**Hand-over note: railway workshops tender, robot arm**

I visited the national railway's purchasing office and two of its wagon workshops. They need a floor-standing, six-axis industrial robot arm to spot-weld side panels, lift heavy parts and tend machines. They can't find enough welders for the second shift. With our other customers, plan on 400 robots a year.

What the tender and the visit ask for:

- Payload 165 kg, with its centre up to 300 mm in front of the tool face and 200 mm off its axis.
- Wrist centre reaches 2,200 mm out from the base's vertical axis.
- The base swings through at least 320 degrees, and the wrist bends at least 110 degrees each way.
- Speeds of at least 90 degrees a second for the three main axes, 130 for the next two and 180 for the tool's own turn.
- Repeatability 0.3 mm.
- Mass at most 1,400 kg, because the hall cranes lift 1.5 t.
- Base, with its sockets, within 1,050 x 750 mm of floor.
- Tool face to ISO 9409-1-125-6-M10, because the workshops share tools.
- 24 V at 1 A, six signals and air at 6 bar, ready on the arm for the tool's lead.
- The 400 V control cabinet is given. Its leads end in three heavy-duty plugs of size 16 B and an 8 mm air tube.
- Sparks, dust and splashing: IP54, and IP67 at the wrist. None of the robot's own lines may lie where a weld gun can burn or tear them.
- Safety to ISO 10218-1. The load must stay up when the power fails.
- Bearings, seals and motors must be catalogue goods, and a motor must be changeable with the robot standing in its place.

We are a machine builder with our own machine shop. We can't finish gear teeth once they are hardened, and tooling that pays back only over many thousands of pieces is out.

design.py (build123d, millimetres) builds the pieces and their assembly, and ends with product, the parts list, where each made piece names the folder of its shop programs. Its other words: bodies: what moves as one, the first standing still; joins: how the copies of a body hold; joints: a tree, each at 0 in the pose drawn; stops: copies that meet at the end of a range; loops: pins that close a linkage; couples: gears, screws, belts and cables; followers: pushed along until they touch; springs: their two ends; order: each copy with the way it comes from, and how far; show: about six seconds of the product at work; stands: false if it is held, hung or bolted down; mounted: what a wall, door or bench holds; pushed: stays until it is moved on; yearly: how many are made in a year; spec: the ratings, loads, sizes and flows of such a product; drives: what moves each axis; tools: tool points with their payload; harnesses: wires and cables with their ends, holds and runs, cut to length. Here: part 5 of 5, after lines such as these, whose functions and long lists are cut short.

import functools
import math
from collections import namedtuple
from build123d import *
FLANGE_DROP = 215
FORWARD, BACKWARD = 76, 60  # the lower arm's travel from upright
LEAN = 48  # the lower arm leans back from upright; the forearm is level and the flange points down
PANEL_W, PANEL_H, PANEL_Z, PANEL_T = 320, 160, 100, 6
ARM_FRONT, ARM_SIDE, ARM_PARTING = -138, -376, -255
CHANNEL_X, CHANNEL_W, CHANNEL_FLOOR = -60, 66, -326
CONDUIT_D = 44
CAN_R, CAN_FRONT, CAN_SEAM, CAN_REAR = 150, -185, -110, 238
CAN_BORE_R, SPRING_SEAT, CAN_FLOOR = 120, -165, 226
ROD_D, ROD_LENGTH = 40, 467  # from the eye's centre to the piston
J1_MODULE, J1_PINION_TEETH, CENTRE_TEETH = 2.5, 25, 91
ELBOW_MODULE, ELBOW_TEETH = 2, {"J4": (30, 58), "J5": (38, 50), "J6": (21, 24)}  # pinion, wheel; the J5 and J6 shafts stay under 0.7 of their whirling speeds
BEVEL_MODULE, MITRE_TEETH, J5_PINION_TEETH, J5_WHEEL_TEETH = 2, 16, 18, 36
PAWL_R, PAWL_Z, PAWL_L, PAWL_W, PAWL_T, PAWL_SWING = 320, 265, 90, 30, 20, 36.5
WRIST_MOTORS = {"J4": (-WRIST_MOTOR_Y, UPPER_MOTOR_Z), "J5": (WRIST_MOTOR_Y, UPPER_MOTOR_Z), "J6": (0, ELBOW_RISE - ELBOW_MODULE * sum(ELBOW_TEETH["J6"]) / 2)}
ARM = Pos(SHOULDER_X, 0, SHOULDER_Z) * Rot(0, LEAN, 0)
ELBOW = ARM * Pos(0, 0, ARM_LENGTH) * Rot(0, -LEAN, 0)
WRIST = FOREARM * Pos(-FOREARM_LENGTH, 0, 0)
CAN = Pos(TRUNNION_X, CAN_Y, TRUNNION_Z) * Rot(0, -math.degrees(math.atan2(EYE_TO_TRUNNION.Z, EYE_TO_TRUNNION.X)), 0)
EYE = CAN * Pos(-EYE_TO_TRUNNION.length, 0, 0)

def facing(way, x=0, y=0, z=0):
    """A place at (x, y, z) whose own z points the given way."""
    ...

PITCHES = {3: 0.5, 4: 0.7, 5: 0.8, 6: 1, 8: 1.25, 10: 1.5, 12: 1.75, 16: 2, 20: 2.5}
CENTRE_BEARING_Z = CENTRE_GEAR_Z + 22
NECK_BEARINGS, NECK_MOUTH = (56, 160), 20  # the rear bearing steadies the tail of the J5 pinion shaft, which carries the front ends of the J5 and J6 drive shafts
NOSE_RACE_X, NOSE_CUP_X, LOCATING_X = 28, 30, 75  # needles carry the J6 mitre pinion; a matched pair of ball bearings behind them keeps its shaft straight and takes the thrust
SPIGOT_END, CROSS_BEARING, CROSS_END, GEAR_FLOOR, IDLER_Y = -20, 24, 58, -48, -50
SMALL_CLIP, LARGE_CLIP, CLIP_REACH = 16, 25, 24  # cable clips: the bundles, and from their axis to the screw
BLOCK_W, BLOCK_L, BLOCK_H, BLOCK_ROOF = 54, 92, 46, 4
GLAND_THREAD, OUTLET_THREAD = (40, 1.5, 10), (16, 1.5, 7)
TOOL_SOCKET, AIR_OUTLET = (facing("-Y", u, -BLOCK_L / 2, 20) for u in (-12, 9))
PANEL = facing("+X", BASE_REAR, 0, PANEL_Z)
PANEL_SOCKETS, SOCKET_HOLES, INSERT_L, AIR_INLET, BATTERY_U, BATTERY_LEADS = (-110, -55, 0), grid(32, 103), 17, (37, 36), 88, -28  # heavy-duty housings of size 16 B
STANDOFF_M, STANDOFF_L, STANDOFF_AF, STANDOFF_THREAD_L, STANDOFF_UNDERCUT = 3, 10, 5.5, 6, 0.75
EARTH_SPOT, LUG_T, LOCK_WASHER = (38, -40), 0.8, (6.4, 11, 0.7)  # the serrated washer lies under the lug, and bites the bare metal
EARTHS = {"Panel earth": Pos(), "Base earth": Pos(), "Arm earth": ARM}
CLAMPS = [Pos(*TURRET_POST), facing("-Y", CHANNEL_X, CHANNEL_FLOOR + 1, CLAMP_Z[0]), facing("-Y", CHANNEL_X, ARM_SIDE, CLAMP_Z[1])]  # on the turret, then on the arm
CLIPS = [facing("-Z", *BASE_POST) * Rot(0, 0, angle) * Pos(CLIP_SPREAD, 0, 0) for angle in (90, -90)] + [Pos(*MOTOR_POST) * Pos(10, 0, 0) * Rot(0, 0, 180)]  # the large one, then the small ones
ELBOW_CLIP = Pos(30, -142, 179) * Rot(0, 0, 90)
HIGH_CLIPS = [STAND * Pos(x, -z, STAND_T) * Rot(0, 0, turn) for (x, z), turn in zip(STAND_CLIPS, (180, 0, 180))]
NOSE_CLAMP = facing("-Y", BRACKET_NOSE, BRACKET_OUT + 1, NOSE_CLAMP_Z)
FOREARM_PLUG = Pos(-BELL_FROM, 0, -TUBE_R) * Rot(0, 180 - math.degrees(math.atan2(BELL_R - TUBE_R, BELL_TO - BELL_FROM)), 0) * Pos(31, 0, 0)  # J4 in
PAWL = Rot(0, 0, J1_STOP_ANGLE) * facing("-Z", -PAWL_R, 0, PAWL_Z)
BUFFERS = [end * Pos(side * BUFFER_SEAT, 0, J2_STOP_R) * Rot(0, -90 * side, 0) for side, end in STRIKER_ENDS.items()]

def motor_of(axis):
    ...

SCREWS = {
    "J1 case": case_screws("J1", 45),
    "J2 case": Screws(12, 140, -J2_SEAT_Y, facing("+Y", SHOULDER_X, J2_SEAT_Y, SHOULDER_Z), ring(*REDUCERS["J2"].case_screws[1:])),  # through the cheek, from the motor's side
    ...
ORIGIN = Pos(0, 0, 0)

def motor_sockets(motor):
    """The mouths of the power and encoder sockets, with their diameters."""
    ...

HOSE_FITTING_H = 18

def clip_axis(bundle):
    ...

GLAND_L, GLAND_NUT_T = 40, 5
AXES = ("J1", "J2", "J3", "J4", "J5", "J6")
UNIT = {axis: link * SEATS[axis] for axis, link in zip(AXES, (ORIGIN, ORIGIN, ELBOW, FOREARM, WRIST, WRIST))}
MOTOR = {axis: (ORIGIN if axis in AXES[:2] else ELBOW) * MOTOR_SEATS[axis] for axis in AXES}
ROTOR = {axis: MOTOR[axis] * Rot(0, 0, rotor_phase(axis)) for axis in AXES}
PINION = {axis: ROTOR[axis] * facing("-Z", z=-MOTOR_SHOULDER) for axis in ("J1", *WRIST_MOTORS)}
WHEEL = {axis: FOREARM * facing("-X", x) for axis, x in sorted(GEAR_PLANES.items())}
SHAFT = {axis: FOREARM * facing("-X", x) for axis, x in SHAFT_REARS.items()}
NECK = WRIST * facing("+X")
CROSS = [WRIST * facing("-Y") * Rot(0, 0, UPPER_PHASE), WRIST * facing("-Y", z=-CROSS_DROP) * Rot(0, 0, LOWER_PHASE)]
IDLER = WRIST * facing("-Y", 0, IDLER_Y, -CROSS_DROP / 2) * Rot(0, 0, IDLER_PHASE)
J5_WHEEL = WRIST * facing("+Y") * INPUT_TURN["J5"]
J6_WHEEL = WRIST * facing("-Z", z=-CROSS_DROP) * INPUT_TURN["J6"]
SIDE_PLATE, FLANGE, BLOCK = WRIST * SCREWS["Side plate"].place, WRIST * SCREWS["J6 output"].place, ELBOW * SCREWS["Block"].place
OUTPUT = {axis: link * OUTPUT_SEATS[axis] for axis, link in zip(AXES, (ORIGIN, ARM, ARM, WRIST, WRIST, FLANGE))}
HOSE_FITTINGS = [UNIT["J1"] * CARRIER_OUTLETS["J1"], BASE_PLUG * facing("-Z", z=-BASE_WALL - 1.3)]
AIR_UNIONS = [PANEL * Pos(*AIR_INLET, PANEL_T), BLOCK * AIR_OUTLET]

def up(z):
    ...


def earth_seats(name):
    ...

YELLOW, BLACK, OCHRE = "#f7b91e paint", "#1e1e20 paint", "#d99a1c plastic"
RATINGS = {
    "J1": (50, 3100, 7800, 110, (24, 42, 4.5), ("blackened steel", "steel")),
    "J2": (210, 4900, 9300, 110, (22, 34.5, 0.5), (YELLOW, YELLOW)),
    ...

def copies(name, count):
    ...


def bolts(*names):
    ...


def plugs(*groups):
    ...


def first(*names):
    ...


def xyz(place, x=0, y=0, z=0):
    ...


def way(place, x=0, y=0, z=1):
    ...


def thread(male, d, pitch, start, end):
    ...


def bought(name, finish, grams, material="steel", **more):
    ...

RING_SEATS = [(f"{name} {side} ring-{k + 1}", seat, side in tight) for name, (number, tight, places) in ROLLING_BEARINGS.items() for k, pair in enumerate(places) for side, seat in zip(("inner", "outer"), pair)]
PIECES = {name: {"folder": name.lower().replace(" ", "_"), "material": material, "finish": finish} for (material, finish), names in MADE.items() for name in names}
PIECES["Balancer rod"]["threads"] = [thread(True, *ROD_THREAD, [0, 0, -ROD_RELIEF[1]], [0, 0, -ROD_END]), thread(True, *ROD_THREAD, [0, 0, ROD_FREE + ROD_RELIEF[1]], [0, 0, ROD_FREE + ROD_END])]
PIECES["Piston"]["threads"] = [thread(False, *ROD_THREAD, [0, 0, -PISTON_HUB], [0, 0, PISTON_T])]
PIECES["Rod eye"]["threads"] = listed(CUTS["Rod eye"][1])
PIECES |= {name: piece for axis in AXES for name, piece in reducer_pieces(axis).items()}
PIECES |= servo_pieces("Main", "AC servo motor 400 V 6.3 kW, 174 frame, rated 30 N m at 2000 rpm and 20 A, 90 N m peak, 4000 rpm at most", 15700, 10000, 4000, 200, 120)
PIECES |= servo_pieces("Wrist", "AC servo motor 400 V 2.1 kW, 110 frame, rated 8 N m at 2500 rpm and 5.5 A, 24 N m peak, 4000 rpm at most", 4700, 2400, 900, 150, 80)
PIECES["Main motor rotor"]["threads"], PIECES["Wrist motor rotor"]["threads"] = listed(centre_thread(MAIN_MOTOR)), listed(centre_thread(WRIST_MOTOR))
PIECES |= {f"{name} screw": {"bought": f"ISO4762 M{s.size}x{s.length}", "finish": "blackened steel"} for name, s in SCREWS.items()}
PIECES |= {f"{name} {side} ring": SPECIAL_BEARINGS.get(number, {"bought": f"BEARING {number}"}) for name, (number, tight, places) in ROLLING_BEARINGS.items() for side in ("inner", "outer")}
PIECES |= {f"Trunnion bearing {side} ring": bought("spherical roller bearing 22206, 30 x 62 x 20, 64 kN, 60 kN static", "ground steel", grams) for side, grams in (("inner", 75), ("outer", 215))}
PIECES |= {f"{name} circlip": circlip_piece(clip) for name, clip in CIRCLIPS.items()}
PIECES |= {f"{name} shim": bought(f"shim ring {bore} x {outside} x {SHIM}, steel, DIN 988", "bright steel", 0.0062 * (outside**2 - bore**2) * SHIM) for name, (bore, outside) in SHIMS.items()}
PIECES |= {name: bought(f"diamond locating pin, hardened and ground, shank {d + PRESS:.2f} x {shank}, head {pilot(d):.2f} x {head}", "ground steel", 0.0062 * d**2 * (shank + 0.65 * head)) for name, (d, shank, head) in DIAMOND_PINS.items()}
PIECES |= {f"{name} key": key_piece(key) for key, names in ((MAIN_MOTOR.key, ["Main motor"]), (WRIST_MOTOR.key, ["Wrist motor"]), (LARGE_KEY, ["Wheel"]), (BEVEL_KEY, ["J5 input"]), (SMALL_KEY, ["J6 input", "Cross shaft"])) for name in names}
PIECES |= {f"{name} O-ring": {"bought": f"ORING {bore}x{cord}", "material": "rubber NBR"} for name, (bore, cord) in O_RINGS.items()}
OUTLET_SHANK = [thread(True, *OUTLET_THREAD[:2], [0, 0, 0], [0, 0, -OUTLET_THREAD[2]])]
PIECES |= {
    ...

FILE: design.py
    "Large cable clip": bought(f"cushioned cable clip DIN 3016-1, {LARGE_CLIP} mm, M6", "zinc steel", 20),
    "Small cable clip": bought(f"cushioned cable clip DIN 3016-1, {SMALL_CLIP} mm, M6", "zinc steel", 16),
    **{f"{name} washer": bought(f"serrated lock washer DIN 6798 A {LOCK_WASHER[0]}", "zinc steel", 0.3, "spring steel") for name in EARTHS},
    "Standoff": bought("male-female hexagon standoff M3 x 10 + 6, 5.5 across flats, brass", "brass", 2.2, "brass", threads=[
        thread(male, STANDOFF_M, PITCHES[STANDOFF_M], [0, 0, start], [0, 0, end]) for male, start, end in ((True, -STANDOFF_UNDERCUT, -STANDOFF_THREAD_L), (False, STANDOFF_L, STANDOFF_L - STANDOFF_THREAD_L))]),
    "Panel socket": bought("heavy-duty bulkhead socket size 16 B, coded, with four modules: 4 x 40 A 830 V, 8 x 16 A 400 V or 17 x 10 A 160 V each", "grey paint", 260, "aluminium"),
    "Battery box": bought("battery holder with lid and 4 x AA alkaline cells, 6 V", "black plastic", 150, "ABS"),
    "Tool socket": bought("circular connector M12 A, 8 pins, front mount M16x1.5, 30 V, 2 A", "zinc steel", 18, "brass", threads=OUTLET_SHANK),
    "Air union": bought("push-in bulkhead union M16x1.5, 8 mm tube, 10 bar", "zinc steel", 28, "brass", threads=OUTLET_SHANK),
    "Conduit gland": bought("straight conduit gland M40x1.5", "dark grey plastic", 25, "PA6", threads=[thread(True, *GLAND_THREAD[:2], [0, 0, 0], [0, 0, -GLAND_THREAD[2]])]),
    "Gland nut": bought("gland lock nut M40x1.5, 46 across flats", "zinc steel", 24, "brass", threads=[thread(False, *GLAND_THREAD[:2], [0, 0, 0], [0, 0, GLAND_NUT_T])]),
}
PIECES["Cover screw"]["finish"] = PIECES["Block screw"]["finish"] = PIECES["J2 case screw"]["finish"] = YELLOW
for plated in ("Nose clamp", "Outer trunnion", *EARTHS):
    PIECES[f"{plated} screw"]["finish"] = "zinc steel"


def motor_copy(axis, part):
    return f"{'Wrist' if axis in WRIST_MOTORS else 'Main'} motor {part}-{AXES.index(axis) % 3 + 1}"


def stators(*axes):
    return [motor_copy(axis, part) for axis in axes for part in ("stator", "brake", "encoder", "cap")]


def rotor(axis):
    size, k = ("Small", AXES.index(axis) - 2) if axis in WRIST_MOTORS else ("Large", 1)
    geared = [f"{axis} pinion-1", f"{size} end washer-{k}", f"{size} pinion screw-{k}"] if axis in PINION else [f"{axis} reducer input-1"]
    return [motor_copy(axis, "rotor"), motor_copy(axis, "key"), *geared]


def case(axis):
    return first(f"{axis} reducer case", f"{axis} reducer O-ring")


def drive_shaft(axis):
    k = list(WHEEL).index(axis) + 1
    return [f"{axis} drive shaft-1", f"Wheel key-{k}", f"{axis} wheel-1", f"Wheel set screw-{k}"]


def buffer(k):
    return [f"Buffer plate-{k}", f"Buffer pad-{k}"]


ON_STAND = ["Small cable clip-3", "Large cable clip-3", "Large cable clip-4"]
SPRING_COPIES = first("Outer spring", "Middle spring", "Inner spring")
BODIES = {
    "base": ["Base-1"],
    "turret": [*first("Turret", "Balancer bracket", "Outer trunnion", "Inner trunnion", "Pipe seal", "Conduit clamp", "Nose clamp", "Cable stand", "Pawl screw", "Pawl washer"), "Small cable clip-2", *ON_STAND, *copies("Pawl post", 2), *buffer(1), *buffer(2),
               "Grease nipple-2", "Grease nipple-3", *plugs("J1", "J2"), *first("Bracket dowel", "Bracket diamond pin"), *case("J1"), *case("J2"), *stators("J1", "J2"), *(motor_copy(axis, "O-ring") for axis in AXES[:2]),
               *bolts("J1 case", "J2 case", "J1 motor", "J2 motor", "Turret clip", "Turret clamp", "Nose clamp", "Bracket", "Outer trunnion", "Inner trunnion", "Stand", "Stand clip")],
    "pawl": ["Stop pawl-1"],
    "J1 input": [*first("J1 reducer input", "Centre gear"), *bolts("Centre gear")],
    "lower arm": [*first("Lower arm", "J2 reducer carrier", "J3 reducer carrier", "J2 output dowel", "J3 output dowel", "Eye pin", "Eye pin circlip", "Grease nipple", "Cable guard", "Stop sleeve", "Arm earth washer"), "Stop pin-2", "Conduit clamp-2", "Conduit clamp-3", *plugs("arm"), *copies("Hub O-ring", 2), *bolts("J2 output", "J3 output", "Lower clamp", "Upper clamp", "Guard", "Arm earth")],
    "can": [*first("Balancer can", "Balancer head", "Guide bush", "Wiper ring", "Rod wiper", "Head dowel", "Head diamond pin"), *SPRING_COPIES, *plugs("can"), *(copy for name in ("Trunnion plate", "Trunnion seal") for copy in copies(name, 2)), *bolts("Outer plate", "Inner plate", "Head")],
    "rod": first("Balancer rod", "Piston", "Rod eye", "Eye bush"),
    "forearm": [*first("Elbow housing", "Forearm", "Conduit block", "Conduit gland", "Gland nut", "Tool socket", "Forearm O-ring", "Forearm dowel", "Forearm circlip", "Seal carrier", "J4 shaft seal"), "Air union-2", "Large cable clip-2", *copies("Stop dog", 2), *plugs("elbow", "forearm"),
                *case("J3"), *case("J4"), *stators(*AXES[2:]), *(motor_copy(axis, "O-ring") for axis in AXES[2:]), *bolts("J3 case", "J3 dog", "J4 case", "J3 motor", "J4 motor", "J5 motor", "J6 motor", "Forearm", "Block", "Elbow clip")],
    **{f"{axis} rotor": rotor(axis) for axis in AXES},
    "J4 shaft": [*drive_shaft("J4"), *first("J4 reducer input", "J4 wheel circlip")],
    "J5 shaft": [*drive_shaft("J5"), *first("J5 pinion shaft", "Bearing spacer", "Neck circlip", "Nose bearing", "Outer nose spacer", "Needle bearing", "J5 pinion shim", "J5 shaft circlip", "J5 wheel circlip")],
    "J6 shaft": [*drive_shaft("J6"), *first("J6 wrist shaft", "Nose race", "Inner nose spacer", "J6 mitre pinion", "Cross pin", "J6 shaft circlip")],
    "wrist": [*first("Wrist body", "J4 reducer carrier", "J5 reducer carrier", "J4 output dowel", "J5 output dowel", "Outer spacer", "Sleeve shim", "Bearing sleeve", "Tilt seal"), *plugs("wrist"), *bolts("J4 output", "J5 output")],
    "J5 input": first("J5 reducer input", "J5 bevel wheel", "J5 wheel shim", "J5 input key"),
    "fork": [*first("Tilt housing", "Side plate", "Gear cover", "Idler pin", "Idler circlip", "Side plate dowel", "Side plate diamond pin"), *copies("Cross shaft circlip", 2), *plugs("cheek", "cap"), *case("J5"), *case("J6"), *bolts("J5 case", "J6 case", "Side plate", "Cover")],
    **{body: [f"{name}-{k}" for name in ("Cross shaft", "Cross shaft shim", "Wrist spur gear", "Cross shaft key")] for body, k in (("upper cross shaft", 1), ("lower cross shaft", 2))},
    "idler": ["Idler gear-1"],
    "J6 input": first("J6 reducer input", "J6 mitre wheel", "J6 wheel shim", "J6 input key"),
    "flange": [*first("Tool flange", "J6 reducer carrier", "J6 output dowel"), *plugs("flange"), *bolts("J6 output")],
}
BODIES = {body: members + [ring_copy for ring_copy, seat, tight in RING_SEATS if seat in members] for body, members in BODIES.items()}

# Keys, dowels, seals and bought bushes have their seats' sizes, and are tight by their own tolerances.
PRESSED = [
    *((ring_copy, seat) for ring_copy, seat, tight in RING_SEATS if tight),
    *(first(f"{axis} output dowel", seat) for axis, seat in zip(AXES, ("Base", "Lower arm", "Lower arm", "Wrist body", "Wrist body", "Tool flange"))),
    *(first(a, b) for a, b in (("Forearm dowel", "Elbow housing"), ("Seal carrier", "Forearm"), ("J4 shaft seal", "Seal carrier"), ("Wiper ring", "Balancer head"), ("Pipe liner", "Cable pipe"))),
    *(first(a, b) for a, b in (("Pipe seal", "Turret"), ("Tilt seal", "Wrist body"), ("Rod wiper", "Wiper ring"), ("Guide bush", "Balancer head"), ("Eye bush", "Rod eye"), ("Eye pin", "Lower arm"), ("Needle bearing", "J5 pinion shaft"),
                               ("J6 wrist shaft", "J6 mitre pinion"), ("Cross pin", "J6 mitre pinion"), ("Cross pin", "J6 wrist shaft"), ("Idler pin", "Tilt housing"), ("J5 bevel wheel", "J5 reducer input"), ("J6 mitre wheel", "J6 reducer input"),
                               ("Nose bearing", "J5 pinion shaft"), ("Nose race", "J6 wrist shaft"))),
    *((post, "Turret-1") for post in copies("Pawl post", 2)),
    first("Bracket dowel", "Balancer bracket"), first("Bracket diamond pin", "Turret"),
    *(first(f"{name} {pin}", seat) for name, seat in (("Head", "Balancer can"), ("Side plate", "Tilt housing")) for pin in ("dowel", "diamond pin")),
    ("Stop pin-1", "Base-1"), ("Stop pin-2", "Lower arm-1"), ("Stop sleeve-1", "Stop pin-2"),
    *((f"{a}-{k}", f"{b}-{k}") for a, b in (("Trunnion seal", "Trunnion plate"), ("Wrist spur gear", "Cross shaft")) for k in (1, 2)),
]

X, Y, Z, NX, NY, NZ = [1, 0, 0], [0, 1, 0], [0, 0, 1], [-1, 0, 0], [0, -1, 0], [0, 0, -1]


def hinge(name, on, place, axis, moves=None, travel=None):
    return {"name": name, "type": "hinge", "on": on, "moves": moves or name, "at": xyz(place), "axis": axis, **({"range": travel} if travel else {})}


JOINTS = [
    hinge("J1", "base", UNIT["J1"], Z, "turret", [-180, 180]),
    hinge("J2", "turret", UNIT["J2"], Y, "lower arm", [-FORWARD - LEAN, BACKWARD - LEAN]),
    hinge("J3", "lower arm", UNIT["J3"], Y, "forearm", [-22, 204]),  # against the lower arm; with J2 that is 362 against the horizon
    hinge("J4", "forearm", UNIT["J4"], X, "wrist", [-360, 360]),
    hinge("J5", "wrist", WRIST, Y, "fork", [90 - 125, 90 + 125]),
    hinge("J6", "fork", UNIT["J6"], Z, "flange", [-360, 360]),
    hinge("can", "turret", CAN, Y),
    {**hinge("pawl", "turret", PAWL, NZ, travel=[-PAWL_SWING, PAWL_SWING]), "holds_by": first("Pawl washer", "Stop pawl")},
    {"name": "rod", "type": "slide", "on": "can", "moves": "rod", "at": xyz(CAN, CAN_FRONT), "axis": way(CAN, -1, 0, 0), "range": [-72, 72]},  # from the can's floor to J2's forward stop
    hinge("J1 input", "turret", up(CENTRE_BEARING_Z), Z),
    *(hinge(f"{axis} rotor", "turret" if axis in AXES[:2] else "forearm", MOTOR[axis], way(MOTOR[axis])) for axis in AXES),
    hinge("J4 shaft", "forearm", SHAFT["J4"], X),
    hinge("J5 shaft", "wrist", NECK * up(NECK_BEARINGS[0]), X),
    hinge("J6 shaft", "wrist", NECK * up(NOSE_CUP_X), X),
    hinge("J5 input", "wrist", OUTPUT["J5"], Y),
    hinge("upper cross shaft", "fork", CROSS[0] * up(CROSS_BEARING), Y),
    hinge("idler", "fork", IDLER, Y),
    hinge("lower cross shaft", "fork", CROSS[1] * up(CROSS_BEARING), Y),
    hinge("J6 input", "fork", UNIT["J6"], Z),
]


def gears(follows, drive, ratio, follower, driver):
    return {"follows": follows, "drive": drive, "ratio": ratio, "between": [follower, driver]}


# The wrist is shaft-driven: the controller turns the J5 and J6 motors along with J4, and the J6 motor along with J5.
COUPLES = [
    *({**gears(shaft, axis, RATINGS[axis][0] * sense, f"{axis} reducer input-1", f"{axis} reducer {'case' if axis == 'J5' else 'carrier'}-1"), "unit": True}
      for axis, shaft, sense in zip(AXES, ("J1 input", "J2 rotor", "J3 rotor", "J4 shaft", "J5 input", "J6 input"), (-1, 1, -1, 1, -1, 1))),
    gears("J1 rotor", "J1 input", -CENTRE_TEETH / J1_PINION_TEETH, "J1 pinion-1", "Centre gear-1"),
    gears("J5 shaft", "J5 input", -J5_WHEEL_TEETH / J5_PINION_TEETH, "J5 pinion shaft-1", "J5 bevel wheel-1"),
    gears("lower cross shaft", "J6 input", -1, "Cross shaft-2", "J6 mitre wheel-1"),
    gears("idler", "lower cross shaft", -1, "Idler gear-1", "Wrist spur gear-2"),
    gears("upper cross shaft", "idler", -1, "Wrist spur gear-1", "Idler gear-1"),
    gears("J6 shaft", "upper cross shaft", 1, "J6 mitre pinion-1", "Cross shaft-1"),
    *(gears(f"{axis} rotor", f"{axis} shaft", -ELBOW_TEETH[axis][1] / ELBOW_TEETH[axis][0], f"{axis} pinion-1", f"{axis} wheel-1") for axis in WRIST_MOTORS),
]


def put(what, side=None, travel=0):
    return {"put": [what] if isinstance(what, str) else what, **({"from": side, "travel": travel} if side else {})}


def built(name, steps, side, travel):
    """Built aside as a group, then brought in."""
    return [{"group": name, "steps": steps}, put(f"@{name}", side, travel)]


def fasten(*names, link=ORIGIN):
    return [put(bolts(name), way(link * SCREWS[name].place), SCREWS[name].length + 40) for name in names]


def bearing(name, side, travel, k=1):
    return put([f"{name} inner ring-{k}", f"{name} outer ring-{k}"], side, travel)


def reducer(axis):
    return [*case(axis), *first(f"{axis} reducer carrier", f"{axis} reducer input")]


def fit_motor(axis):
    shaft, key, *geared = rotor(axis)
    steps = [put([*stators(axis), shaft]), put(key, way(ROTOR[axis], 1, 0, 0), 90)]
    if axis in PINION:
        steps += [put(copy, way(PINION[axis]), 100) for copy in geared]
    return [put(motor_copy(axis, "O-ring"), way(MOTOR[axis]), 140), *built(f"{axis} motor", steps, way(MOTOR[axis]), 140), *fasten(f"{axis} motor")]


def fit_wheel(axis):
    shaft, key, wheel, screw = drive_shaft(axis)
    return [put(wheel, X, 70), put(screw, NZ, 140)]


def fit_inner_shaft(axis, within):
    """With its bearing and key on it, from behind, into the wheel of the next shaft outward."""
    shaft, key, wheel, screw = drive_shaft(axis)
    steps = [put(shaft), put(f"{axis} shaft circlip-1", X, 60), bearing(f"{axis} shaft bearing", X, 60), put(key, Y, 40)]
    return [*built(f"{axis} shaft", steps, X, 900), put(f"{within} wheel circlip-1", X, 60), *fit_wheel(axis)]


def fit_cross_shaft(k):
    cartridge = [put(f"Cross shaft-{k}"), put(f"Cross shaft shim-{k}", NY, 50), bearing("Cross bearing", NY, 50, k), put(f"Cross shaft key-{k}", way(CROSS[k - 1], 1, 0, 0), 30)]
    return [*built(f"cross shaft {k}", cartridge, NY, 70), put(f"Cross shaft circlip-{k}", NY, 40), put(f"Wrist spur gear-{k}", NY, 40)]


def fit_trunnion_bearing(k, side, screw_set):
    return [bearing("Trunnion bearing", side, 40, k), put(f"Trunnion plate-{k}", side, 30), *fasten(screw_set), put(f"Trunnion seal-{k}", side, 30)]


AHEAD, BEHIND = way(CAN, -1, 0, 0), way(CAN, 1, 0, 0)
SWIVEL_STEPS = [
    put("Turret-1"), put("Pipe seal-1", NZ, 90), *(put(buffer(k), way(place), 240) for k, place in enumerate(BUFFERS, 1)),
    *(put(copy, NZ, 90) for copy in (copies("Pawl post", 2), *first("Stop pawl", "Pawl washer", "Pawl screw"))),
    *built("J1 reducer", [put(reducer("J1")), put("Centre gear-1", Z, 40), *fasten("Centre gear"), bearing("Centre bearing", Z, 30)], NZ, 90),
    *fasten("J1 case"), *built("pipe", [put("Cable pipe-1"), put("Pipe O-ring-1", Z, 200), put("Pipe liner-1", Z, 230)], NZ, 230), *fasten("Pipe"), put("Hose fitting-1", NZ, 30),
]
BALANCER_STEPS = [
    put("Balancer rod-1"), put("Piston-1", BEHIND, 60), *(put(copy, AHEAD, 450) for copy in reversed(SPRING_COPIES)),
    *built("head", [put("Balancer head-1"), put("Guide bush-1", BEHIND, 120), put("Wiper ring-1", AHEAD, 30), put("Rod wiper-1", AHEAD, 30)], AHEAD, 300), put("Rod eye-1", AHEAD, 60), put("Eye bush-1", NY, 200),
    *built("can", [put("Balancer can-1"), put(first("Head dowel", "Head diamond pin"), AHEAD, 40), *fit_trunnion_bearing(1, NY, "Outer plate"), *fit_trunnion_bearing(2, Y, "Inner plate")], BEHIND, 320), *fasten("Head", link=CAN),
]
BLOCK_STEPS = [put("Conduit block-1"), put("Gland nut-1", Y, 60), put("Conduit gland-1", NY, 30), put(["Tool socket-1", "Air union-2"], NZ, 30)]
FOREARM_STEPS = [
    put("Forearm-1"), bearing("J4 shaft bearing", X, 40), put("Forearm circlip-1", X, 30), put("J4 drive shaft-1", NX, 1000), put("Wheel key-1", Y, 140), *fit_wheel("J4"),
    *built("seal carrier", [put("Seal carrier-1"), put("J4 shaft seal-1", X, 20)], NX, 110), *fit_inner_shaft("J5", "J4"), *fit_inner_shaft("J6", "J5"), put(plugs("forearm"), way(FOREARM_PLUG), 80),
]
CARTRIDGE_STEPS = [
    put("J5 pinion shaft-1"), put("Needle bearing-1", X, 30), put("J5 pinion shim-1", X, 330), bearing("Front neck bearing", X, 330), put(first("Bearing spacer", "Outer spacer"), X, 320),
    bearing("Rear neck bearing", X, 280), put("Neck circlip-1", X, 260), *built("J6 wrist shaft", [put("J6 wrist shaft-1"), *(bearing("Locating bearing", X, 330, k) for k in (1, 2)), put("Inner nose spacer-1", NX, 80), put("Nose race-1", NX, 50)], NX, 420),
    put("Outer nose spacer-1", NX, 80), put("Nose bearing-1", NX, 50), put("J6 mitre pinion-1", NX, 40), put("Cross pin-1", Y, 40),
]
FORK_STEPS = [
    put("Tilt housing-1"), put(first("Side plate dowel", "Side plate diamond pin"), Y, 30), put(plugs("cheek"), X, 40), put("Idler pin-1", NY, 40), *fit_cross_shaft(1), *fit_cross_shaft(2),
    *built("idler", [put("Idler gear-1"), bearing("Idler bearing", NY, 20)], NY, 40), put("Idler circlip-1", NY, 20), put("Gear cover-1", NY, 30), *fasten("Cover"),
    *built("J6 reducer", [put("J6 mitre wheel-1"), put("J6 wheel shim-1", NZ, 40), put("J6 input key-1", way(J6_WHEEL, 1, 0, 0), 30), put(reducer("J6"), NZ, 50), put(plugs("flange"), NZ, 20)], NZ, 60), *fasten("J6 case"),
    *built("tool flange", [put("Tool flange-1"), put("J6 output dowel-1", Z, 20)], NZ, 30), *fasten("J6 output"),
]
WRIST_STEPS = [
    put("Wrist body-1"), put("J4 output dowel-1", X, 20), put("J5 output dowel-1", Y, 60), put(plugs("wrist"), NZ, 30),
    *built("pinion cartridge", CARTRIDGE_STEPS, X, 220), put("Sleeve shim-1", X, 320), put("Bearing sleeve-1", X, 320), bearing("Tilt bearing", NY, 70), put("Tilt seal-1", NY, 60),
    *built("J5 reducer", [put("J5 bevel wheel-1"), put("J5 wheel shim-1", Y, 40), put("J5 input key-1", way(J5_WHEEL, 1, 0, 0), 50), put(reducer("J5"), Y, 50)], Y, 70), *fasten("J5 output"),
    put(reducer("J4"), X, 240), *fasten("J4 output"),
]
PANEL_STEPS = [put("Connector panel-1"), put(copies("Standoff", 4), NX, 30), put([*copies("Panel socket", 3), "Air union-1"], X, 40), put("Battery box-1", X, 50), put("Panel earth washer-1", NX, 20), *fasten("Socket", "Battery", "Panel earth"), put("Encoder board-1", NX, 30), *fasten("Board")]
# The base stands on trestles while the swivel is screwed to it. The wrist goes on before its motors, through whose mouths the three wheels are
# turned by hand until their splines enter. Last, each axis is mastered and gets its pair of zero labels.
ORDER = [
    put("Base-1"), put(first("J1 output dowel", "Stop pin"), Z, 140), put(plugs("base"), Y, 30), {"put": ["Hose fitting-2"], "path": [[0, -20, 0], [0, 0, -70]]}, *built("swivel", SWIVEL_STEPS, Z, 200), *fasten("J1 output"),
    put(first("Large cable clip", "Small cable clip"), NZ, 110), put(["Small cable clip-2", "Conduit clamp-1", *plugs("J1")], Z, 400), *fasten("Base clip", "Turret clip", "Turret clamp"),
    put("Cable stand-1", Y, 300), *fasten("Stand"), put(ON_STAND, Y, 300), *fasten("Stand clip"),
    put(reducer("J2"), NY, 450), *fasten("J2 case"), *built("arm", [put("Lower arm-1"), put([*copies("Hub O-ring", 2), *first("J2 output dowel", "J3 output dowel"), "Stop pin-2"], Y, 200), put("Stop sleeve-1", Y, 200)], NY, 480), *fasten("J2 output"), put(plugs("J2"), Y, 400), *fit_motor("J2"),
    *built("balancer", BALANCER_STEPS, BEHIND, 900), put("Eye pin-1", NY, 320), put("Grease nipple-1", NY, 200), {"put": ["Eye pin circlip-1"], "path": [[0, 20, 0], [0, 0, -70], [-500, 0, 0]]}, put("Inner trunnion-1", Y, 400), *fasten("Inner trunnion"),
    *built("bracket", [put("Balancer bracket-1"), put("Outer trunnion-1", Y, 40), *fasten("Outer trunnion")], NY, 160), put(first("Bracket dowel", "Bracket diamond pin"), NZ, 70), *fasten("Bracket"), put(plugs("can"), BEHIND, 100),
    put("Grease nipple-2", Y, 400), put("Grease nipple-3", X, 400), *fit_motor("J1"),
    *built("elbow", [put("Elbow housing-1"), put("Forearm dowel-1", NX, 60), put(reducer("J3"), NY, 90), put(copies("Stop dog", 2), NY, 60), *fasten("J3 case", "J3 dog"), *built("block", BLOCK_STEPS, NY, 110), put("Large cable clip-2", Z, 160), put(plugs("elbow"), Y, 240), *fasten("Block", "Elbow clip")], Y, 480),
    *fasten("J3 output"), put(plugs("arm"), NY, 60), *fit_motor("J3"),
    put("Forearm O-ring-1", NX, 200), *built("forearm", FOREARM_STEPS, NX, 200), *fasten("Forearm"),
    *built("wrist", WRIST_STEPS, NX, 240), *({"put": [copy], "path": [[-50, 0, 0], way(UNIT["J4"], u, v, 0), [-300, 0, 0]]} for copy, (u, v) in zip(bolts("J4 case"), SCREWS["J4 case"].spots)),
    *(step for axis in WRIST_MOTORS for step in fit_motor(axis)),
    *built("fork", FORK_STEPS, NY, 200), put("Side plate-1", Y, 40), *fasten("J5 case", "Side plate"), put(plugs("cap"), Y, 30),
    put(copies("Base earth washer", 4), X, 70), put("Arm earth washer-1", NY, 200), *fasten("Base earth", "Arm earth"),
    put(["Conduit clamp-2", "Conduit clamp-3", "Cable guard-1"], NY, 200), put("Nose clamp-1", NX, 100), *fasten("Lower clamp", "Upper clamp", "Guard", "Nose clamp"),
    *built("panel", PANEL_STEPS, X, 80), *fasten("Panel"),
]

# ======================================================================== Wiring
# Everything is fed from the cabinet, whose stop chain opens the amplifiers' contactors and lets the brakes fall.
#   400 V three-phase from the six amplifiers, 20 A (45 A peak) for J1 to J3 and 5.5 A (10 A peak) for J4 to J6: wires U, V, W and PE of each motor
#   90 V DC from the six brake outputs, 0.4 A each: wires B+ and B- to the same plugs
#   5 V, 0.6 A from the servo card: socket 3, the encoder board's fuse, and the encoder cables, whose serial pair reports position and winding heat
#   6 V, 0.1 mA from the battery box: the board's diode and the encoder cables; it keeps the turn counts while the cabinet is off
#   24 V, 1 A with six signals, and air at 6 bar, for the tool: socket 3 and the air union, the arm harness, and the outlets under the conduit's block
# J1 and J2 hang on socket 2 by the turret harness, J3 to J6 on socket 1 by the arm harness; both run uncut from the panel to the motors.
# J1 twists them by 180 degrees each way over the 660 that they stand upright, from under the pipe to the stand's clips: 275 degrees a metre.
# So the motors' wires are loose and fine-stranded, in a sleeve; the encoders' cables bear 360 degrees a metre and the tool's 295.
# Each encoder screen's drain goes to the board's SHIELD net, and through its four standoffs to the earthed panel.
# The tool's lines are one jacketed cable, insulated for the motors' voltage; its screen is clamped to the earthed shells of both its sockets.
# The leading earth contact of each power socket has its own wire to the base's earth bar, which earths the panel and the lower arm in turn.
# The turret and the elbow are earthed through their motors' bare flanges.

POWER_WIRES = (("U", "brown"), ("V", "black"), ("W", "grey"), ("PE", "green-yellow"), ("B+", "red"), ("B-", "blue"))
TOOL_WIRES = (("+24V", "brown"), ("0V", "blue"), ("IN1", "white"), ("IN2", "green"), ("IN3", "yellow"), ("OUT1", "grey"), ("OUT2", "pink"), ("OUT3", "red"))
SERIAL_NETS = ["+5V_IN", *(f"{axis}_DP" for axis in AXES), "SHIELD", "GND", *(f"{axis}_DN" for axis in AXES), "SHIELD"]


def encoder_nets(axis):
    return ["+5V", "GND", f"{axis}_DP", f"{axis}_DN", "VBAT", "SHIELD"]


def cable(kind, start, end, nets, colours, amps):
    return {"kind": kind, "from": start, "to": end, "cores": [[net, str(k), str(k), colour, load] for k, (net, colour, load) in enumerate(zip(nets, colours, amps), 1)]}


def power_wires(axis, taken):
    """taken: how many of the panel socket's pins come before these."""
    size, amps = (0.75, 5.5) if axis in WRIST_MOTORS else (4, 20)
    rows = zip(POWER_WIRES, (size, size, size, size, 0.5, 0.5), (amps, amps, amps, 0, 0.4, 0.4))
    return [[f"{axis}_{net}", f"socket.{taken + k}", f"{axis} power.{k}", f"{mm2} mm2 {colour} {'PTFE ' * (mm2 > 1)}flex 600 V", load] for k, ((net, colour), mm2, load) in enumerate(rows, 1)]


def encoder_cable(axis):
    return cable("3x2x0.14 screened robot cable", f"{axis} board", f"{axis} encoder", encoder_nets(axis), ("red", "black", "white", "blue", "orange", "grey"), (0.1, 0.1, 0.02, 0.02, 0.01, 0))


def end_on(copy, by, place, **more):
    return {"on": copy, "by": by, "at": xyz(place), "out": way(place), **more}


def panel_end(k, module=0):
    return end_on(f"Panel socket-{k}", "mould", PANEL * facing("-Z", PANEL_SOCKETS[k - 1], module, PANEL_T - INSERT_L))


def board_ends(axes):
    return {f"{axis} board": {"board": "Encoder board-1", "ref": f"J{AXES.index(axis) + 1}", "keyed": "by the length of its branch and a numbered sleeve"} for axis in axes}


def motor_ends(axis, leaves):
    """Angled plugs; leaves is the way of their cables in the motor's own frame."""
    sockets = zip(("power", "encoder"), (6, 8), motor_sockets(motor_of(axis)))
    return {f"{axis} {name}": end_on(motor_copy(axis, "cap" if axis in WRIST_MOTORS else "stator"), f"M{d} {pins}", MOTOR[axis] * mouth, exit=way(MOTOR[axis], *leaves), keyed="by the length of its branch and a numbered sleeve") for name, pins, (mouth, d) in sockets}


def earth_end(name, k, leaves):
    """A ring lug under the screw; leaves is the way of its wire on the seat."""
    seat = earth_seats(name)[k - 1] * up(LOCK_WASHER[2])
    return end_on(f"{name} screw-{k}", "ring M6", seat * facing(leaves), row=way(seat))


def earth_wire(start, end):
    return ["PE", start, end, "4 mm2 green-yellow flex 600 V"]


def hold(copy, place):
    return {"by": copy, "at": xyz(place), "along": way(place)}


def led(link, *points):
    return [xyz(link, *point) for point in points]


IN_CLAMP, LAID = facing("+Y", z=CONDUIT_D / 2), "Nose clamp screw-1"
SLACK = [345, 100, 95]  # the cables' loops in the base hang clear of the floor, and let the panel stand 50 off to be plugged and served
INNER_END = facing("-Z", z=-OUTLET_THREAD[2])
ON_BENCH = {"after": "Air union-2", "fitted_in_place": True}  # the tool's lines are threaded through the gland and ended while the block is still open
HARNESSES = [
    {
        "name": "Panel",
        "ends": {"socket": panel_end(3), "board": {"board": "Encoder board-1", "ref": "J7"}},
        "runs": [["socket", 200, *led(PANEL, (-2, 0, -60), (10, 2, -92), (60, 15, -92), (73, 18, -60)), "board"]],
        "cables": [cable("8x2x0.14 screened cable", "socket", "board", SERIAL_NETS, ["red", *["white"] * 6, "grey", "black", *["blue"] * 6, "grey"], [0.6, *[0.02] * 6, 0] * 2)],
    },
    {
        "name": "Panel strap",
        "after": LAID,
        "ends": {"bar": earth_end("Base earth", 4, "+X"), "panel": earth_end("Panel earth", 1, "-Y")},
        "runs": [["bar", 125, "panel"]],
        "wires": [earth_wire("bar.1", "panel.1")],
    },
    {
        "name": "Battery",
        "ends": {"box": end_on("Battery box-1", "lead", PANEL * facing("-Z", BATTERY_U + BATTERY_LEADS), row=Z, pitch=2), "board": {"board": "Encoder board-1", "ref": "J8"}},
        "runs": [["box", 70, *led(PANEL, (44, 0, -6), (44, 0, -26)), "board"]],
        "wires": [["BAT", "box.1", "board.1", "AWG24 red", 0.01], ["GND", "box.2", "board.2", "AWG24 black", 0.01]],
    },
    {
        "name": "Grease",
        "after": "J1 output screw-1",
        "ends": {name: end_on(copy, "fitting", place * up(HOSE_FITTING_H)) for name, copy, place in zip(("reducer", "wall"), copies("Hose fitting", 2), HOSE_FITTINGS)},
        "runs": [["reducer", 250, "wall"]],
        "cables": [{"kind": "PU hose 8x6", "d": 8, "from": "reducer", "to": "wall"}],
    },

    {
        "name": "Turret",
        "after": LAID,
        "ends": {"socket": panel_end(2), "bar": earth_end("Base earth", 3, "-Y"), **board_ends(AXES[:2]), **motor_ends("J1", (0, 1, 0)), **motor_ends("J2", (0, 0, 1))},
        "holds": {name: hold(copy, place * clip_axis(SMALL_CLIP)) for name, copy, place in zip(("base", "turret", "stand"), copies("Small cable clip", 3), (*CLIPS[1:], HIGH_CLIPS[0]))},
        "runs": [
            {"via": ["socket", 258, [360, -42, 25], "base"], "cover": "ties"}, ["socket", 100, "bar"], ["J1 board", 300, SLACK, "base"], ["J2 board", 310, SLACK, "base"],
            {"via": ["base", 937, [130, -10, 30], [25, 12, 42], [-8, 15, 140], [0, 16, 300], [30, 12, 520], "stand"], "cover": "braid"},
            {"via": ["stand", 560, [42, 52, 756], [40, 96, 700], [-18, 88, 620], [-40, 62, 480], "turret"], "cover": "braid"},
            {"via": ["turret", 335, [-10, 205, 420], [80, 245, 480], "J1 power"], "cover": "sleeve"}, ["turret", 345, [0, 215, 460], [70, 235, 540], "J1 encoder"],
            {"via": ["turret", 280, [-90, 262, 398], "J2 power"], "cover": "sleeve"}, ["turret", 285, [-105, 269, 408], "J2 encoder"],
        ],
        "wires": [*(wire for k, axis in enumerate(AXES[:2]) for wire in power_wires(axis, 6 * k)), earth_wire("socket.PE", "bar.1")],
        "cables": [encoder_cable(axis) for axis in AXES[:2]],
    },
    {
        "name": "Arm",
        "after": LAID,
        "ends": {
            "socket": panel_end(1), "signals": panel_end(3, -28), "bar": earth_end("Base earth", 2, "-Y"), "bond": earth_end("Base earth", 1, "-X"), "arm": earth_end("Arm earth", 1, "-Y") | {"after": "Arm earth screw-1"},
            **board_ends(AXES[2:]), "tool": end_on("Tool socket-1", "solder", BLOCK * TOOL_SOCKET * INNER_END, row=Y, pitch=1.5, **ON_BENCH),
            "air in": end_on("Air union-1", "fitting", AIR_UNIONS[0] * INNER_END), "air out": end_on("Air union-2", "fitting", AIR_UNIONS[1] * INNER_END, **ON_BENCH),
            **motor_ends("J3", (0, 1, 0)), **motor_ends("J4", (-1, 0, 0)), **motor_ends("J5", (-0.8, -0.6, 0)), **motor_ends("J6", (-0.6, 0.8, 0)),
        },
        "holds": {
            "base": hold("Large cable clip-1", CLIPS[0] * clip_axis(LARGE_CLIP)),
            "stand": hold("Large cable clip-3", HIGH_CLIPS[1] * clip_axis(LARGE_CLIP)),
            "down": hold("Large cable clip-4", HIGH_CLIPS[2] * clip_axis(LARGE_CLIP)),
            "turret": hold("Conduit clamp-1", CLAMPS[0] * IN_CLAMP),
            "nose": hold("Nose clamp-1", NOSE_CLAMP * facing("+Y", -CONDUIT_D / 2, 0, -CONDUIT_D / 2)),
            "lower": hold("Conduit clamp-2", ARM * CLAMPS[1] * IN_CLAMP),
            "upper": hold("Conduit clamp-3", ARM * CLAMPS[2] * IN_CLAMP),
            "gland": hold("Conduit gland-1", BLOCK * up(BLOCK_H + 12)),
            "clip": hold("Large cable clip-2", ELBOW * ELBOW_CLIP * clip_axis(LARGE_CLIP)),
        },
        "runs": [
            {"via": ["socket", 260, [360, -92, 25], "base"], "cover": "ties"}, ["air in", 315, "base"], ["signals", 265, "base"], ["socket", 100, "bar"], ["bond", 225, "base"], ["lower", 140, "arm"],
            *([f"{axis} board", length, SLACK, "base"] for axis, length in zip(AXES[2:], (340, 325, 340, 355))),
            {"via": ["base", 925, [130, -50, 30], [36, -18, 44], [8, -12, 150], [14, -10, 300], [56, 2, 520], "stand"], "cover": "braid"},
            {"via": ["stand", 305, [128, 11, 762], "down", 450, [182, 6, 450], [130, -12, 372], [78, -66, 357], "turret"], "cover": "braid"},
            {
                "via": [
                    "turret", 460, [48, -295, 380], [10, -380, 460], [-55, -445, 480], "nose",
                    760, [-150, -460, 260], [-225, -430, 340], *led(ARM, (-54, -405, 39)), "lower",
                    510, *led(ARM, (CHANNEL_X, CHANNEL_FLOOR - 24, 540), (CHANNEL_X, ARM_SIDE - 23, 650)), "upper",
                    800, *led(ARM, (-36, -405, 856), (37, -405, 1036), (-32, -405, 1130), (-200, -340, 1150)), "gland",
                ],
                "cover": "dark grey conduit 33",
            },
            ["gland", 64, "tool"], ["gland", 62, "air out"], {"via": ["gland", 215, *led(BLOCK, (8, 0, 28), (40, 0, 20)), "clip"], "cover": "braid"},
            *({"via": ["clip", *way_there, f"{axis} power"], "cover": "sleeve"} for axis, *way_there in (("J3", 485, *led(ELBOW, (112, -92, 172), (122, -52, 84), (112, 45, 66))), ("J4", 170), ("J5", 255), ("J6", 225))),
            ["clip", 540, *led(ELBOW, (124, -92, 172), (136, -52, 80), (124, 80, 62)), "J3 encoder"], ["clip", 200, "J4 encoder"], ["clip", 300, "J5 encoder"], ["clip", 250, "J6 encoder"],
        ],
        "wires": [*(wire for k, axis in enumerate(AXES[2:]) for wire in power_wires(axis, 6 * k)), earth_wire("socket.PE", "bar.1"), earth_wire("bond.1", "arm.1")],
        "cables": [
            *(encoder_cable(axis) for axis in AXES[2:]), {"kind": "PU hose 8x5", "d": 8, "from": "air in", "to": "air out"},
            cable("4x2x0.25 screened robot cable 600 V", "signals", "tool", *zip(*TOOL_WIRES), [1, 1, *[0.2] * 6]),
        ],
    },
]

PAYLOAD = 165
product = {
    "name": "Six-axis industrial robot arm, 165 kg",
    "yearly": 400,
    "pieces": PIECES,
    "bodies": BODIES,
    "joins": [*([a, b, "press"] for a, b in PRESSED), *([*buffer(k), "glue"] for k in (1, 2))],
    "joints": JOINTS,
    "loops": [{"between": ["rod", "lower arm"], "at": xyz(EYE), "axis": Y}],
    "couples": COUPLES,
    "followers": [{"joint": "pawl", "between": first("Stop pawl", "Stop pin"), "pushed": True}],
    "stops": [{"joint": "pawl", "at": side * PAWL_SWING, "between": ["Stop pawl-1", post]} for side, post in zip((1, -1), copies("Pawl post", 2))],
    "springs": [{"copy": copy, "from": ["can", xyz(CAN, SPRING_SEAT)], "to": ["rod", xyz(EYE, ROD_LENGTH)]} for copy in SPRING_COPIES],
    # The J6 motor turns with J4 as well as with J5
    "drives": [{"joint": axis, "by": [motor_copy(axis, "stator"), motor_copy(axis, "rotor")], **dict(zip(("rated", "peak", "speed"), RATINGS[axis][1:4])), "brake": True, **{"J5": {"with": "J4"}, "J6": {"with": "J5"}}.get(axis, {})} for axis in AXES],
    "tools": [{"on": "Tool flange-1", "at": xyz(WRIST, z=-FLANGE_DROP), "payload_kg": PAYLOAD}],
    "harnesses": HARNESSES,
    "order": ORDER,
    "show": [
        {"move": {"J1": -35, "J2": -70, "J3": 30, "J5": 40}, "seconds": 1.5},
        {"move": {"J1": 10, "J2": -45, "J3": 45, "J5": 0, "J6": 180}, "seconds": 1.2},
        {"move": {"J1": 70, "J2": -80, "J3": 95, "J4": 90, "J5": 140, "J6": -90}, "seconds": 1.8},
        {"move": {axis: 0 for axis in AXES}, "seconds": 1.7},
    ],
    "stands": False,
    "mounted": ["Base-1"],
    "spec": {"grams": 1170000, "mates": [["Tool flange-1", "PCD 125"]]},
}
